**KF25 needle valve for small vacuum lines**

**Who and why**
- Laboratories and builders of small vacuum equipment bleed gas into chambers, vent them slowly and throttle small pumps.
- They want a hand-set needle valve that clamps straight into a KF25 line.

**Fit**
- Both ends are KF25 flanges to ISO 2861, in line: outside 40 mm, recess 26.2 x 2.5 mm, rim 3 mm, back slope 15 degrees.
- Face to face: at most 100 mm.
- Highest point: at most 60 mm above the line's axis, at any setting.
- Clamps take 10 mm of length behind each sealing face. The hand control must turn full circle clear of them.
- Mass: at most 270 g, so that light lines carry it without a bracket.

**Use**
- Clean, dry air, nitrogen and argon, from 0.001 mbar to 1.5 bar absolute.
- Use from -20 to 150 °C; bakes at 150 °C.
- Fully open: at least 40 standard litres of air a minute from the room into vacuum.
- At least three turns from shut to open. The setting must hold beside a running pump.
- Shuts by hand with at most 1.5 N m. That torque must do no harm at either end of travel, and nothing may come out when the control is turned too far.
- Helium leak from outside: below 1e-5 mbar l/s.
- A stem leak from wear must be curable without taking the valve out of the line.
- The user must see which way the gas flows.

**Business**
- 2,000 a year.
- Factory cost: at most 60 euros.
- Made by a small precision turning shop. It has no budget for dedicated tooling, and vacuum-tight welding must be sent out.

## Design

**1. What the brief loads**

The hand sets the largest forces. On a well-greased M8 stem, with a torque factor as low as 0.125, the permitted 1.5 N m gives 1.5 / (0.125 x 0.008) = 1.5 kN. Gas at 1.5 bar on a 3.5 mm orifice gives only about 1.4 N.

**2. A small body with two screwed-in flanges**

- *One piece, flanges included.* The gas passages slope at 18 degrees. From a face 44 mm from the stem, the 3.5 mm inlet drill would have to reach 44 / cos 18° = 46 mm, 13 times its diameter, against 21 mm from the end of a 40 mm body. The neck would also have to be turned between two 40 mm flanges.
- *Welded flanges.* These have no thread to seal, but they mean 4,000 vacuum welds a year sent out, against a 60 euro aim.
- *Chosen: a 40 mm long body with a 1/4 inch pipe port at each end, and two identical adapters.* The drill enters through the open port. Each 32 mm adapter goes 8 mm in, so the length is 40 + 2 x 24 = 88 mm.

The taper R1/4 thread wedges in the parallel port 1.5 turns past its gauge plane, and PTFE tape fills the spiral gap.

The body's middle is an 18 mm cube. A 25 mm cube would add about 60 g and break the mass limit.

**3. Getting gas under the seat and out above it**

Both ports lie on one axis, with a horizontal seat between them. A level inlet hole 5.9 mm below the axis would lie mostly outside the port's 5.75 mm core radius. So the 3.5 mm inlet passage slopes down to a blind well under the seat, and the outlet passage slopes up into the chamber above it. The well leaves 1.4 mm of metal below it.

An engraved arrow on the front shows the direction.

**4. One cone to throttle, another to shut**

A 60 degree cone alone would open pi x 3.5 x 1 x sin 30° = 5.5 mm² in the first 1 mm turn, over half of the 9.6 mm² orifice. A 30 degree needle below it opens about 2.9 mm². If the needle also had to seal, the shutting thrust would press almost twice as hard on the orifice's edge (1 / sin 15° against 1 / sin 30°), so a separate 59 degree cone shuts on a 60 degree seat. It touches first at the orifice's edge and beds in from there.

The seat runs from 3.5 to 5.05 mm diameter, or 10.4 mm² in plan. Bedded over its full width, it would carry 1,500 / 10.4 = about 140 MPa at 1.5 N m, below 304's yield of about 200 MPa at room temperature, but barely below the 150 MPa or so that is left at 150 °C.

The M8 x 1 thread's lead angle is about 2.5 degrees, so it locks itself. The stroke is 4 mm, or four turns. At the top the needle's tip stands 0.4 mm above the orifice's edge.

**5. A stem seal that can be tightened in the line**

- *Bellows.* It removes the sliding seal, but needs welds that must be sent out and takes much of the cost aim.
- *O-ring.* It is cheap, but a worn one means dismantling.
- *Chosen: a PTFE packing between a support washer and a gland, pressed by a nut.* PTFE stands the 150 °C bake. The gland starts 1.2 mm above the neck. The packing sinks about 0.1 mm into the washer's key slot, which leaves the nut 1.1 mm to follow wear.

At 4 N m, with a torque factor of 0.14 for the greased thread, the M14 x 1 nut presses with 4 / (0.14 x 0.014) = 2.0 kN, or 40 MPa on the packing.

The washer is also the upper stop, because the stem's thread shoulder can't pass its 6.05 mm bore. A loose washer would stay on its step only while the packing pressed harder than the stem's 1.5 kN push. Freshly tightened it does, with 2.0 kN, but not surely after a bake. So the washer is a 4 mm ring, screwed M10 x 1 into the foot of the packing bore, and the push ends in the body.

The washer's 2.4 engaged turns have about 50 mm² in shear and carry the push at 1,500 / 50 = 30 MPa. The shoulder itself bears on only about 6 mm² of the washer, because bore chamfer, slot, vent flat and the stem's own thread groove, which runs out through the shoulder, take the rest. That makes 1,500 / 6 = about 250 MPa, above 304's yield even at room temperature. At the greased shoulder the stem drags the washer round with about 1,500 N x 0.11 x 3.5 mm = 0.6 N m. The same push grips the washer's dry thread, which resists with about 1,500 N x (0.2 x 1.15 x 4.7 - 0.16) mm = 1.4 N m. Two stakes lock it against vibration as well.

**6. No trapped gas at the thread**

The stem's thread lies in the gas, with a closed room above it under the washer. A flat along the thread, cut below its root, vents that room into the chamber. A slot across the washer's underside opens the groove behind the washer's own thread to the same room.

Steel on steel would gall here. The 316 stem therefore gets 10 µm of hard chrome and a film of PFPE grease before it runs in the 304 body.

**7. A cross handle between the clamps**

A 25 mm knob would need 1.5 / 0.025 = 60 N on each side, and a solid steel one 53 mm across and 12 mm thick would weigh about 210 g. A 53 mm cross bar, pressed at its grooves 41 mm apart, needs 37 N on each side. Its corners sweep a 27.1 mm radius, while the clamps begin 34 mm from the stem, so 6.9 mm stays free. Its underside is 9.2 mm above the nut when shut.

An M5 set screw holds the bar on a flat of the stem.

**8. Making 2,000 a year without tooling**

Every piece made here is cut from bar; a casting or stamping die would not pay.

- **Body, 304:** flat bar milled to a T, then ports turned and passages drilled in a jig. Seat, stem thread, washer thread and packing bore come last, in one chucking, so they share an axis and the tools remove the passages' burrs. The packing bore is finished after the washer's thread, to clear any spiral mark of the threading tool from the sealing wall.
- **Adapters, 304:** turned, with the hexagon milled. The 16 mm collar lets the cutter run off the 17 mm hexagon before it meets the flange. Face and recess are cut together.
- **Stem, 316:** turned, with the flats milled. Thread and cones are cut in one chucking on the finished shank.
- **Nut, 304:** turned from 17 mm hexagon bar, so one spanner fits nut and adapters.
- **Washer and gland, 304; packing, PTFE:** turned and cut off. The washer is also threaded, and slotted across both faces.
- **Handle, 304:** turned, then drilled and tapped in a jig.
- **Bought:** ISO 4026 M5 x 10 set screw and PTFE thread tape.

**9. Assembly**

1. Clean everything. Grease the stem's thread and cone and the neck's thread, keeping the vent flat clear and the washer's thread dry.
2. Screw the stem into the body.
3. Slide the washer down the shank and tighten it to 1 N m with a tube that has two teeth, turned and filed in the shop. Stake its top edge into the body's thread at two places with a slim punch. Slide packing and gland after it.
4. Tighten the nut to 4 N m with the stem one turn open.
5. Fit the handle and tighten the set screw to 2 N m.
6. Tape the adapters and tighten them to 12 N m.
7. Shut once at 1.5 N m to bed the seat. Then cycle, leak-test, cap and bag.

**10. Check against the brief**

| Target | Verdict |
|---|---|
| KF25 at both ends, in line | Met: outside 40 mm, recess 26.2 x 2.5 mm, rim 3 mm, back slope 15 degrees, ports on one axis |
| Length at most 100 mm | Met: 88 mm |
| Height at most 60 mm | Met: 49 mm shut, 53 mm open |
| Control clear of clamps | Met: 6.9 mm |
| Mass at most 270 g | Met: 246 g |
| 0.001 mbar to 1.5 bar | To be tested |
| -20 to 150 °C, 150 °C bake | To be tested; the nut must be taken up after a bake |
| 40 l/min | To be tested. Estimate: 12 l/min per mm² x 8.4 mm² at the needle's tip x 0.5 for bends = 50 l/min |
| At least three turns | Met: four |
| Setting holds beside a pump | To be tested; the thread locks itself |
| Shuts with at most 1.5 N m | To be tested |
| No harm at either stop | Not met by the sums. The washer's thread holds even with a slack packing, but the shoulder's pressure exceeds 304's yield even at room temperature, and at 150 °C the seat has hardly any margin: before release, widen both faces or choose a stronger steel for stem, washer and body, then test cold and hot |
| Nothing comes out | Met: the washer is screwed and staked in above the stem's shoulder, and the nut holds packing and gland |
| Leak below 1e-5 mbar l/s | To be tested |
| Stem leak cured in the line | Met: 1.1 mm of take-up |
| Flow direction visible | Met: arrow |
| 60 euros | Not costed. Served by bar stock, identical adapters, no welds and a packed stem |

**Weak spots I accept**

- PTFE relaxes when hot. Until the nut is taken up, the stem seal may leak. The washer's thread keeps the stem's push off the packing, but a valve must still be baked, opened at 1.5 N m with its nut untouched and, once the nut is taken up, leak-tested.
- The packing is always on the outlet side, so a stem leak reaches the chamber even with the valve shut.
- The needle has 0.05 mm of play a side in the orifice. The first tenth of a turn therefore opens about 0.5 mm², and fine control starts only after that.
- Taped threads are a poorer vacuum joint than welds.

design.py (build123d, millimetres) builds the pieces and their assembly, and ends with product, the parts list, where each made piece names the folder of its shop programs. Its other words: bodies: what moves as one, the first standing still; joins: how the copies of a body hold; joints: a tree, each at 0 in the pose drawn; holds_by: the pair that keeps a setting, or hand, or load; stops: copies that meet at the end of a range; order: each copy with the way it comes from, and how far; show: about six seconds of the product at work; stands: false if it is held, hung or bolted down; mounted: what a wall, door or bench holds; part_of: the larger machine; in_place: wound, tied or threaded where it sits; yearly: how many are made in a year; spec: the ratings, loads, sizes and flows of such a product.

FILE: design.py
"""Needle valve, 1/4 inch, with a KF25 vacuum flange at each end. Gas flows toward +x."""
from math import cos, radians, tan

from build123d import *


EDGE = 0.2  # broken edges
CHAMFER = 0.4
LEAD_IN = 0.7  # chamfer where a thread starts
ROOT_R = 0.4  # turned inside corners
POINT, JIG_POINT = 140, 118  # drill points on the lathe and in the jig
RELIEF_W = 1.6  # thread reliefs, wide enough for the tool's run-out
THREAD_PLAY = 0.1  # male metric threads are cut this far under their basic diameters, class 6g

# KF25 flange, ISO 2861
KF_D, KF_RIM, KF_SLOPE = 40, 3, 15
KF_RECESS_D, KF_RECESS = 26.2, 2.5
FACE_TO_FACE = 88

# Pipe thread, ISO 7-1: taper R1/4 in parallel Rp1/4, sealed with PTFE tape and wrenched 1.5 turns past the gauge plane
PIPE_D, PIPE_PITCH, PIPE_TAPER = 13.157, 1.337, 1 / 16
PIPE_GAUGE, PIPE_USEFUL = 6, 9.7
TAPE_T = 0.04  # three wraps, as pressed in the wedged turns

# Adapter, measured from the sealing face
ADAPTER_L = 32
ADAPTER_BORE, COLLAR_D = 9, 16
HEX_AF = 17  # adapters and packing nut take one spanner
HEX_FROM, HEX_TO, HEX_BEVEL = 11.5, 18.7, 30
INLET_TURN, OUTLET_TURN = -4, 12  # where the hexagons come tight

# Body, measured from the crossing of flow axis and stem axis
CUBE, BODY_L, BOSS_D = 18, 40, 16.8
NECK_D, NECK_PITCH, NECK_RELIEF_D = 14, 1, 12.7  # M14 x 1
NECK_TOP, NUT_RELIEF_D = 23.8, 14.2
PORT_CORE, PORT_DEPTH, PORT_THREAD = 11.5, 12.2, 10.1
PACKING_D, STEP_Z = 10, 15.5  # packing bore and its floor
WASHER_PITCH, WASHER_RELIEF_D = 1, 10.2  # M10 x 1 at the bore's foot holds the washer
STEM_THREAD, STEM_PITCH = 8, 1  # M8 x 1, with a film of PFPE vacuum grease
CHAMBER_D, CHAMBER_Z = STEM_THREAD - STEM_PITCH, 0.4
TAP_Z, TAP_LEAD = CHAMBER_Z + 1.5 * STEM_PITCH, 3 * STEM_PITCH  # the tap's tip, and the part-cut turns above it
ORIFICE, SEAT_Z, SEAT_ANGLE = 3.5, -1.3, 60  # the seat widens to 5 at the chamber's floor
WELL_D, WELL_Z, REAM_Z = 3.3, -7, -6.4  # blind hole under the seat
PASSAGE_D, PASSAGE_SLOPE = 3.5, 18
INLET_Z, OUTLET_Z = -5.9, 3.5  # where the passages aim at the stem axis
OUTLET_SHORT = 2.5  # the outlet passage ends this far from the stem axis

# Flow arrow, engraved on the front of the cube
ARROW_L, ARROW_W, ARROW_SHAFT, ARROW_Z = 12, 2.8, 1.4, 2
ARROW_HEAD, ARROW_TAIL, ARROW_NOTCH, ARROW_BLEND = 4, 4.2, 1.7, 0.9
ENGRAVE_DEPTH, ENGRAVE_ANGLE = 0.15, 90

# Stem, hard chromed against galling; measured like the body with the valve shut
SHANK_HOLE, PLAY = 6, 0.05
SHANK_D = SHANK_HOLE - PLAY
STROKE = 4
SEAT_WEAR = 0.4  # full thread left under the stem's first crest
THREAD_FROM, THREAD_TO = TAP_Z + TAP_LEAD + SEAT_WEAR - LEAD_IN, STEP_Z - STROKE
VENT_X = 3.2  # a flat along the thread, below its root, vents the room under the washer
NOSE_D, NEEDLE_D, NEEDLE_L, NEEDLE_ANGLE = 5.5, 3.4, 3.5, 30
CONE_ANGLE = SEAT_ANGLE - 1  # the chromed cone seals at the orifice's edge and beds into the seat from there
FLAT_DEPTH, FLAT_L, FLAT_RAMP = 0.8, 7, 30  # the ramp lets the packing slide on uncut
CENTRE_D, CENTRE_ANGLE = 2, 60  # centre hole in the top end

# Stem seal: washer and gland shut the packing in; the nut takes it up, an eighth of a turn after a bake or wear
RING_D = PACKING_D - PLAY  # gland
WASHER_T, WASHER_BORE = 4, 6.05  # screwed in and staked, so that the stem's push at its open stop ends in the body
KEY_SLOT_W, KEY_SLOT = 1.2, 1  # across both faces: the upper takes the key, the lower vents the thread relief
PACKING_H, PACKING_GRIP = 3, 0.08  # as fitted; 4 N m on the nut gives 2 kN
GLAND_H, GLAND_BORE = 2.5, 6.1  # clear of the shank, which the packing guides
NUT_H, NUT_HOLE, NUT_SLOPE, NUT_TURN = 10, 6.3, 20, 42  # the nut bears on the gland and stays clear of the neck
CROWN_D, CROWN_H = 16.4, 2
NUT_ROOF = 2.8

# Handle, held on the stem by one set screw
HANDLE_D, HANDLE_L, HANDLE_Z = 12, 53, 43
GROOVE_IN, GROOVE_R, GROOVE_DEPTH = 6, 0.5, 0.35
SOCKET_TOP, SOCKET_CORE, SOCKET_DRILLED = 2.7, 5.8, 3.2  # stem hole, above the bar's axis
SCREW_D, SCREW_PITCH, SCREW_L = 5, 0.8, 10  # ISO 4026 M5 x 10
SCREW_KEY, SCREW_SOCKET, SCREW_CHAMFER = 2.5, 3.9, 0.6
KEY_HOLE_D, KEY_HOLE_L = 5.5, 13


def rise(run, angle):
    return run * tan(radians(angle))


def point(d, angle=POINT):
    """Height of a cone of that diameter and included angle."""
    return rise(d / 2, 90 - angle / 2)


def pipe_r(from_tip):
    """Crest radius of the taper thread."""
    return (PIPE_D + (from_tip - PIPE_GAUGE) * PIPE_TAPER) / 2


AXIS_Z = KF_D / 2
HEX_R = HEX_AF / 2 / cos(radians(30))
COLLAR_FROM = KF_RIM + rise((KF_D - COLLAR_D) / 2, KF_SLOPE)
COLLAR_TO = HEX_FROM - (HEX_R - COLLAR_D / 2)
PIPE_FROM = HEX_TO + rise(HEX_R - pipe_r(PIPE_USEFUL), HEX_BEVEL)
NOSE_Z = SEAT_Z + point(NOSE_D - ORIFICE, CONE_ANGLE)
NEEDLE_Z = SEAT_Z - point(ORIFICE - NEEDLE_D, CONE_ANGLE)
TIP_Z, TIP_R = NEEDLE_Z - NEEDLE_L, NEEDLE_D / 2 - rise(NEEDLE_L, NEEDLE_ANGLE / 2)
STEM_TOP = HANDLE_Z + SOCKET_TOP
FLAT_X = SHANK_D / 2 - FLAT_DEPTH
PACKING_Z = STEP_Z + WASHER_T
GLAND_Z = PACKING_Z + PACKING_H
NUT_DEPTH, NUT_HEX = NUT_H - NUT_ROOF, NUT_H - CROWN_H
NUT_Z = GLAND_Z + GLAND_H - NUT_DEPTH
NUT_BEVEL = rise(HEX_R - CROWN_D / 2, NUT_SLOPE)

# Turned outlines, as (radius, height)
ADAPTER_FACE = [(ADAPTER_BORE / 2, KF_RECESS + EDGE), (ADAPTER_BORE / 2 + EDGE, KF_RECESS), (KF_RECESS_D / 2, KF_RECESS),
                (KF_RECESS_D / 2, EDGE), (KF_RECESS_D / 2 + EDGE, 0)]
ADAPTER_RIM = [(KF_D / 2 - EDGE, 0), (KF_D / 2, EDGE)]
ADAPTER_BACK = [(KF_D / 2, KF_RIM - EDGE), (KF_D / 2 - EDGE, KF_RIM + rise(EDGE, KF_SLOPE)), (COLLAR_D / 2, COLLAR_FROM),
                (COLLAR_D / 2, COLLAR_TO), (HEX_R, HEX_FROM), (HEX_R, HEX_TO), (pipe_r(ADAPTER_L - PIPE_FROM), PIPE_FROM),
                (pipe_r(LEAD_IN), ADAPTER_L - LEAD_IN), (pipe_r(0) - LEAD_IN - EDGE, ADAPTER_L)]
STEM_LOWER = [(TIP_R, TIP_Z), (NEEDLE_D / 2, NEEDLE_Z), (NOSE_D / 2, NOSE_Z), (NOSE_D / 2, THREAD_FROM),
              (STEM_THREAD / 2 - LEAD_IN, THREAD_FROM), (STEM_THREAD / 2, THREAD_FROM + LEAD_IN)]
STEM_UPPER = [(STEM_THREAD / 2, THREAD_TO - EDGE), (STEM_THREAD / 2 - EDGE, THREAD_TO), (SHANK_D / 2, THREAD_TO),
              (SHANK_D / 2, STEM_TOP - LEAD_IN), (SHANK_D / 2 - CHAMFER, STEM_TOP)]
NUT_LOWER = [(CROWN_D / 2, 0), (HEX_R, NUT_BEVEL)]
NUT_UPPER = [(HEX_R, NUT_HEX - NUT_BEVEL), (CROWN_D / 2, NUT_HEX), (CROWN_D / 2, NUT_H - CHAMFER), (CROWN_D / 2 - CHAMFER, NUT_H)]

# The arrow's outline, from the notch in its tail over the tip and back
ARROW_SIDE = [(-ARROW_L / 2, ARROW_W / 2), (ARROW_TAIL - ARROW_L / 2, ARROW_W / 2), (ARROW_TAIL + ARROW_BLEND - ARROW_L / 2, ARROW_SHAFT / 2),
              (ARROW_L / 2 - ARROW_HEAD, ARROW_SHAFT / 2), (ARROW_L / 2 - ARROW_HEAD, ARROW_W / 2)]
ARROW = [(ARROW_NOTCH - ARROW_L / 2, 0), *ARROW_SIDE, (ARROW_L / 2, 0), *[(x, -y) for x, y in reversed(ARROW_SIDE)]]

UP = (Align.CENTER, Align.CENTER, Align.MIN)
DOWN = (Align.CENTER, Align.CENTER, Align.MAX)
ALONG_X = Plane(origin=(0, 0, 0), x_dir=(0, 0, 1), z_dir=(0, 1, 0))


def half_section(points, plane=Plane.XZ):
    with BuildSketch(plane) as section:
        with BuildLine():
            Polyline(*points, close=True)
        make_face()
    return section.sketch


def drill_end(d, at, way=-1, angle=POINT):
    """The cone that a drill leaves beyond its full diameter."""
    return [(d / 2, at), (0, at + way * point(d, angle))]


def rims(part, radius):
    return part.edges().filter_by(GeomType.CIRCLE).filter_by(lambda e: abs(e.radius - radius) < 0.001)


def make_body():
    end = BODY_L / 2
    with BuildPart() as body:
        Box(CUBE, CUBE, CUBE)
        Cylinder(BOSS_D / 2, BODY_L, rotation=(0, 90, 0))
        fillet(rims(body, BOSS_D / 2).sort_by(Axis.X)[1:-1], ROOT_R)
        chamfer([e for e in rims(body, BOSS_D / 2) if abs(e.arc_center.X) > end - EDGE], CHAMFER)
        # Neck with its thread relief
        revolve(half_section([
            (0, CUBE / 2), (NECK_RELIEF_D / 2, CUBE / 2), (NECK_RELIEF_D / 2, CUBE / 2 + RELIEF_W), (NECK_D / 2, CUBE / 2 + RELIEF_W),
            (NECK_D / 2, NECK_TOP - LEAD_IN), (NECK_D / 2 - LEAD_IN, NECK_TOP), (0, NECK_TOP)]), Axis.Z)
        # Rp1/4 ports
        port = half_section([
            (0, end), (PIPE_D / 2 + CHAMFER, end), (PIPE_D / 2, end - CHAMFER), (PIPE_D / 2, end - PORT_THREAD),
            (PORT_CORE / 2, end - PORT_THREAD), *drill_end(PORT_CORE, end - PORT_DEPTH)], ALONG_X)
        for side in (port, port.mirror(Plane.YZ)):
            revolve(side, Axis.X, mode=Mode.SUBTRACT)
        # Packing bore, stem thread and chamber
        revolve(half_section([
            (0, NECK_TOP), (PACKING_D / 2 + EDGE, NECK_TOP), (PACKING_D / 2, NECK_TOP - CHAMFER), (PACKING_D / 2, STEP_Z + RELIEF_W),
            (WASHER_RELIEF_D / 2, STEP_Z + RELIEF_W), (WASHER_RELIEF_D / 2, STEP_Z),
            (STEM_THREAD / 2, STEP_Z), (STEM_THREAD / 2, TAP_Z), (CHAMBER_D / 2, TAP_Z), *drill_end(CHAMBER_D, CHAMBER_Z)]),
            Axis.Z, mode=Mode.SUBTRACT)
        # Seat, orifice and the well under it
        seat_top = SEAT_Z + point(NOSE_D - ORIFICE, SEAT_ANGLE)
        revolve(half_section([
            (0, seat_top), (NOSE_D / 2, seat_top), (ORIFICE / 2, SEAT_Z), (ORIFICE / 2, REAM_Z), (WELL_D / 2, REAM_Z),
            *drill_end(WELL_D, WELL_Z)]), Axis.Z, mode=Mode.SUBTRACT)
        # The inlet passage runs down under the seat, the outlet passage up into the chamber
        for z, tilt, short in ((INLET_Z, PASSAGE_SLOPE - 90, 0), (OUTLET_Z, PASSAGE_SLOPE + 90, OUTLET_SHORT)):
            place = Location((0, 0, z), (0, tilt, 0))
            passage = half_section([(0, end), (PASSAGE_D / 2, end), *drill_end(PASSAGE_D, short, angle=JIG_POINT)])
            revolve(passage.moved(place), Axis.Z.located(place), mode=Mode.SUBTRACT)
        # Flow arrow: a V-groove along its outline
        with BuildLine(Plane.XZ.offset(CUBE / 2)) as arrow:
            Polyline(*[(x, ARROW_Z + y) for x, y in ARROW], close=True)
        path, half = arrow.wire(), rise(ENGRAVE_DEPTH, ENGRAVE_ANGLE / 2)
        vee = half_section([(0, -half), (0, half), (ENGRAVE_DEPTH, 0)], Plane(path @ 0, x_dir=(0, 1, 0), z_dir=path % 0))
        sweep(vee, path, transition=Transition.ROUND, mode=Mode.SUBTRACT)
    return body.part


def make_adapter():
    with BuildPart() as adapter:
        revolve(half_section([*ADAPTER_FACE, *ADAPTER_RIM, *ADAPTER_BACK,
                              (ADAPTER_BORE / 2 + EDGE, ADAPTER_L), (ADAPTER_BORE / 2, ADAPTER_L - EDGE)]), Axis.Z)
        fillet(rims(adapter, COLLAR_D / 2).sort_by(Axis.Z)[0], ROOT_R)
        fillet(rims(adapter, KF_RECESS_D / 2).sort_by(Axis.Z)[-1], ROOT_R)
        with BuildSketch(Plane.XY.offset(COLLAR_TO)):  # spanner flats
            Circle(KF_D / 2)
            RegularPolygon(HEX_R, 6, rotation=30, mode=Mode.SUBTRACT)
        extrude(amount=PIPE_FROM - COLLAR_TO, mode=Mode.SUBTRACT)
    return adapter.part


def make_tape():
    # It leaves the first turn bare, fills the slack turns and runs through the wedged ones to the port's mouth
    start, mouth, root = ADAPTER_L - PIPE_PITCH, (FACE_TO_FACE - BODY_L) / 2, PIPE_D / 2
    with BuildPart() as tape:
        revolve(half_section([(pipe_r(PIPE_PITCH), start), (root, ADAPTER_L - PIPE_GAUGE), (root, mouth),
                              (root + TAPE_T, mouth), (root + TAPE_T, start)]), Axis.Z)
    return tape.part


def make_stem():
    with BuildPart() as stem:
        revolve(half_section([(0, TIP_Z), *STEM_LOWER, *STEM_UPPER, (CENTRE_D / 2, STEM_TOP),
                              (0, STEM_TOP - point(CENTRE_D, CENTRE_ANGLE))]), Axis.Z)
        # Flat for the set screw
        foot = STEM_TOP - FLAT_L
        extrude(half_section([
            (-FLAT_X, STEM_TOP), (-FLAT_X, foot), (rise(LEAD_IN, FLAT_RAMP) - SHANK_D / 2, foot),
            (-rise(LEAD_IN, FLAT_RAMP) - SHANK_D / 2, foot - 2 * LEAD_IN), (-SHANK_D, STEM_TOP)]),
            amount=SHANK_D, both=True, mode=Mode.SUBTRACT)
        with Locations((-VENT_X, 0, THREAD_FROM)):  # vent flat
            Box(STEM_THREAD, STEM_THREAD, THREAD_TO - THREAD_FROM, align=(Align.MAX, Align.CENTER, Align.MIN), mode=Mode.SUBTRACT)
    return stem.part


def ring(outside, bore, height, broken, end=0):
    """A ring with the edges at the diameters `broken` chamfered, at its lower end (0) or its upper (-1)."""
    with BuildPart() as part:
        with BuildSketch():
            Circle(outside / 2)
            Circle(bore / 2, mode=Mode.SUBTRACT)
        extrude(amount=height)
        chamfer([rims(part, d / 2).sort_by(Axis.Z)[end] for d in broken], EDGE)
    return part.part


def make_washer():
    blank = ring(PACKING_D, WASHER_BORE, WASHER_T, [PACKING_D, WASHER_BORE])
    with BuildPart() as washer:
        add(blank)
        with Locations((0, 0, 0), (0, 0, WASHER_T)):  # vent slot and key slot
            Box(2 * PACKING_D, KEY_SLOT_W, 2 * KEY_SLOT, mode=Mode.SUBTRACT)
    return washer.part


def make_packing():
    outside = PACKING_D + PACKING_GRIP
    return ring(outside, SHANK_D - PACKING_GRIP, PACKING_H, [outside])


def make_gland():
    return ring(RING_D, GLAND_BORE, GLAND_H, [RING_D, GLAND_BORE], end=-1)


def make_nut():
    with BuildPart() as nut:
        with BuildSketch():
            RegularPolygon(HEX_R, 6)
        extrude(amount=NUT_H)
        revolve(half_section([(0, 0), *NUT_LOWER, *NUT_UPPER, (0, NUT_H)]), Axis.Z, mode=Mode.INTERSECT)
        # M14 x 1 with its relief
        revolve(half_section([
            (0, 0), (NECK_D / 2 + EDGE, 0), (NECK_D / 2, EDGE), (NECK_D / 2, NUT_DEPTH - RELIEF_W),
            (NUT_RELIEF_D / 2, NUT_DEPTH - RELIEF_W), (NUT_RELIEF_D / 2, NUT_DEPTH), (0, NUT_DEPTH)]), Axis.Z, mode=Mode.SUBTRACT)
        Hole(NUT_HOLE / 2)
    return nut.part


def make_handle():
    end = HANDLE_L / 2
    with BuildPart() as handle:
        Cylinder(HANDLE_D / 2, HANDLE_L, rotation=(0, 90, 0))
        chamfer(rims(handle, HANDLE_D / 2), CHAMFER)
        with BuildSketch(ALONG_X):  # grooves
            with Locations(*[(HANDLE_D / 2 - GROOVE_DEPTH + GROOVE_R, way * (end - GROOVE_IN)) for way in (-1, 1)]):
                Circle(GROOVE_R)
        revolve(axis=Axis.X, mode=Mode.SUBTRACT)
        # Reamed blind hole for the stem
        revolve(half_section([
            (0, -HANDLE_D), (SHANK_HOLE / 2, -HANDLE_D), (SHANK_HOLE / 2, SOCKET_TOP), (SOCKET_CORE / 2, SOCKET_TOP),
            *drill_end(SOCKET_CORE, SOCKET_DRILLED, 1, JIG_POINT)]), Axis.Z, mode=Mode.SUBTRACT)
        # Key hole and M5 thread from the far end
        revolve(half_section([(0, -end), (KEY_HOLE_D / 2, -end), *drill_end(KEY_HOLE_D, KEY_HOLE_L - end, 1)], ALONG_X),
                Axis.X, mode=Mode.SUBTRACT)
        Cylinder(SCREW_D / 2, end, rotation=(0, -90, 0), align=UP, mode=Mode.SUBTRACT)
    return handle.part


def make_set_screw():
    with BuildPart() as screw:
        Cylinder(SCREW_D / 2, SCREW_L, align=DOWN)
        chamfer(screw.edges().sort_by(Axis.Z)[0], SCREW_CHAMFER)
        with BuildSketch():
            RegularPolygon(SCREW_KEY / 2, 6, major_radius=False)
        extrude(amount=-SCREW_SOCKET, mode=Mode.SUBTRACT)
    return screw.part


if __name__ == "__main__":
    adapter, tape = make_adapter(), make_tape()
    inlet = Location((-FACE_TO_FACE / 2, 0, AXIS_Z), (0, 90, INLET_TURN))
    outlet = Location((FACE_TO_FACE / 2, 0, AXIS_Z), (0, -90, OUTLET_TURN))
    assembly = Compound(children=[
        Location((0, 0, AXIS_Z)) * make_body(),  # Body-1
        inlet * adapter,  # KF adapter-1
        outlet * adapter,  # KF adapter-2
        inlet * tape,  # Thread seal tape-1
        outlet * tape,  # Thread seal tape-2
        Location((0, 0, AXIS_Z)) * make_stem(),  # Stem-1
        Location((0, 0, AXIS_Z + STEP_Z)) * make_washer(),  # Support washer-1
        Location((0, 0, AXIS_Z + PACKING_Z)) * make_packing(),  # Packing-1
        Location((0, 0, AXIS_Z + GLAND_Z)) * make_gland(),  # Gland-1
        Location((0, 0, AXIS_Z + NUT_Z), (0, 0, NUT_TURN)) * make_nut(),  # Packing nut-1
        Location((0, 0, AXIS_Z + HANDLE_Z)) * make_handle(),  # Handle-1
        Location((-FLAT_X - SCREW_L, 0, AXIS_Z + HANDLE_Z), (0, -90, 0)) * make_set_screw(),  # Set screw-1
    ])


def thread(male, d, pitch, start, end, axis=(0, 0, 1)):
    return {"male": male, "d": d, "pitch": pitch, "from": [start * a for a in axis], "to": [end * a for a in axis]}


def steel(folder, *threads, grade="304", finish="stainless steel"):
    return {"folder": folder, "material": f"stainless steel {grade}", "finish": finish, "threads": list(threads)}


OPEN = 360 * STROKE / STEM_PITCH
MOUTH = FACE_TO_FACE / 2 - 2 * KF_RECESS
WETTED = ["Body-1", "KF adapter-1", "KF adapter-2", "Stem-1", "Support washer-1", "Packing-1", "Thread seal tape-1", "Thread seal tape-2"]

product = {
    "name": "KF25 flanged needle valve",
    "yearly": 2000,
    "pieces": {
        "Body": steel("body", thread(True, NECK_D, NECK_PITCH, NECK_TOP, CUBE / 2 + RELIEF_W),
                      thread(False, STEM_THREAD, STEM_PITCH, STEP_Z, TAP_Z + TAP_LEAD),
                      thread(False, PACKING_D, WASHER_PITCH, STEP_Z + WASHER_T, STEP_Z + RELIEF_W),
                      *[thread(False, PIPE_D, PIPE_PITCH, BODY_L / 2, BODY_L / 2 - PORT_THREAD, (way, 0, 0)) for way in (-1, 1)]),
        "KF adapter": steel("adapter", thread(True, PIPE_D, PIPE_PITCH, ADAPTER_L, ADAPTER_L - PIPE_USEFUL)),
        "Stem": steel("stem", thread(True, STEM_THREAD, STEM_PITCH, THREAD_FROM, THREAD_TO), grade="316", finish="chrome"),
        "Support washer": steel("washer", thread(True, PACKING_D, WASHER_PITCH, 0, WASHER_T)),
        "Packing": {"folder": "packing", "material": "PTFE", "finish": "white plastic"},
        "Gland": steel("gland"),
        "Packing nut": steel("nut", thread(False, NECK_D, NECK_PITCH, 0, NUT_DEPTH - RELIEF_W)),
        "Handle": steel("handle", thread(False, SCREW_D, SCREW_PITCH, HANDLE_L / 2 - KEY_HOLE_L, SHANK_HOLE / 2, (-1, 0, 0))),
        "Set screw": {"bought": "ISO4026 M5x10", "material": "stainless steel 304", "finish": "stainless steel"},
        "Thread seal tape": {"bought": "PTFE thread seal tape", "material": "PTFE", "finish": "white plastic", "grams": 0.1},
    },
    "bodies": {"valve": ["Body-1"], "stem": ["Stem-1", "Handle-1", "Set screw-1"]},
    "joins": [["Thread seal tape-1", "KF adapter-1", "tie"], ["Thread seal tape-2", "KF adapter-2", "tie"]],
    "joints": [{"name": "open", "type": "screw", "on": "valve", "moves": "stem", "at": [0, 0, AXIS_Z + THREAD_TO], "axis": [0, 0, 1],
                "pitch": STEM_PITCH, "range": [0, OPEN], "holds_by": ["Packing-1", "Stem-1"]}],
    "stops": [{"joint": "open", "at": 0, "between": ["Stem-1", "Body-1"]},
              {"joint": "open", "at": OPEN, "between": ["Stem-1", "Support washer-1"]}],
    # The stem's thread and cone and the neck's thread get a film of PFPE grease; the seat is bedded by one closing at 1.5 N m
    # Stem, washer (1 N m, then staked), nut (4 N m), set screw (2 N m) and adapters are screwed home along these straight moves
    "order": [
        {"put": ["Body-1"]},
        *[{"put": [copy], "from": [0, 0, 1], "travel": 35}
          for copy in ("Stem-1", "Support washer-1", "Packing-1", "Gland-1", "Packing nut-1", "Handle-1")],
        {"put": ["Set screw-1"], "from": [-1, 0, 0], "travel": 30},
        *[step for n, way in ((1, -1), (2, 1)) for step in (
            {"group": f"end {n}", "steps": [{"put": [f"KF adapter-{n}"]}, {"put": [f"Thread seal tape-{n}"], "in_place": "wound"}]},
            {"put": [f"@end {n}"], "from": [way, 0, 0], "travel": 20})],
    ],
    "show": [{"move": {"open": OPEN}, "seconds": 3}, {"move": {"open": 0}, "seconds": 3}],
    "stands": False,
    "mounted": ["KF adapter-1", "KF adapter-2"],
    "part_of": "vacuum line",
    "spec": {
        "size": [FACE_TO_FACE, KF_D, AXIS_Z + HANDLE_Z + HANDLE_D / 2], "grams": 246,
        "mates": [["KF adapter-1", "KF25 flange", [-FACE_TO_FACE / 2, 0, AXIS_Z], [-1, 0, 0]],
                  ["KF adapter-2", "KF25 flange", [FACE_TO_FACE / 2, 0, AXIS_Z], [1, 0, 0]]],
        "vacuum": WETTED, "wetted": WETTED, "meets": ["air", "N2", "Ar"],
        "mbar": 0.001, "bar": 1.5, "bake_c": 150, "range_c": [-20, 150], "watts": 0,  # pressures are absolute
        "flows": [{"of": "nitrogen", "bar": 1.5, "in": [-MOUTH, 0, AXIS_Z], "out": [MOUTH, 0, AXIS_Z],
                   "open": {"open": OPEN}, "shut": {"open": 0}, "bore": 3}],
        "work": [{"drive": "open", "by": "hand", "out": "open", "travel": OPEN}],
        "loads": [{"joint": "open", "newton_metres": 1.5}, {"in": "Body-1", "bar": 1.5}],
    },
}
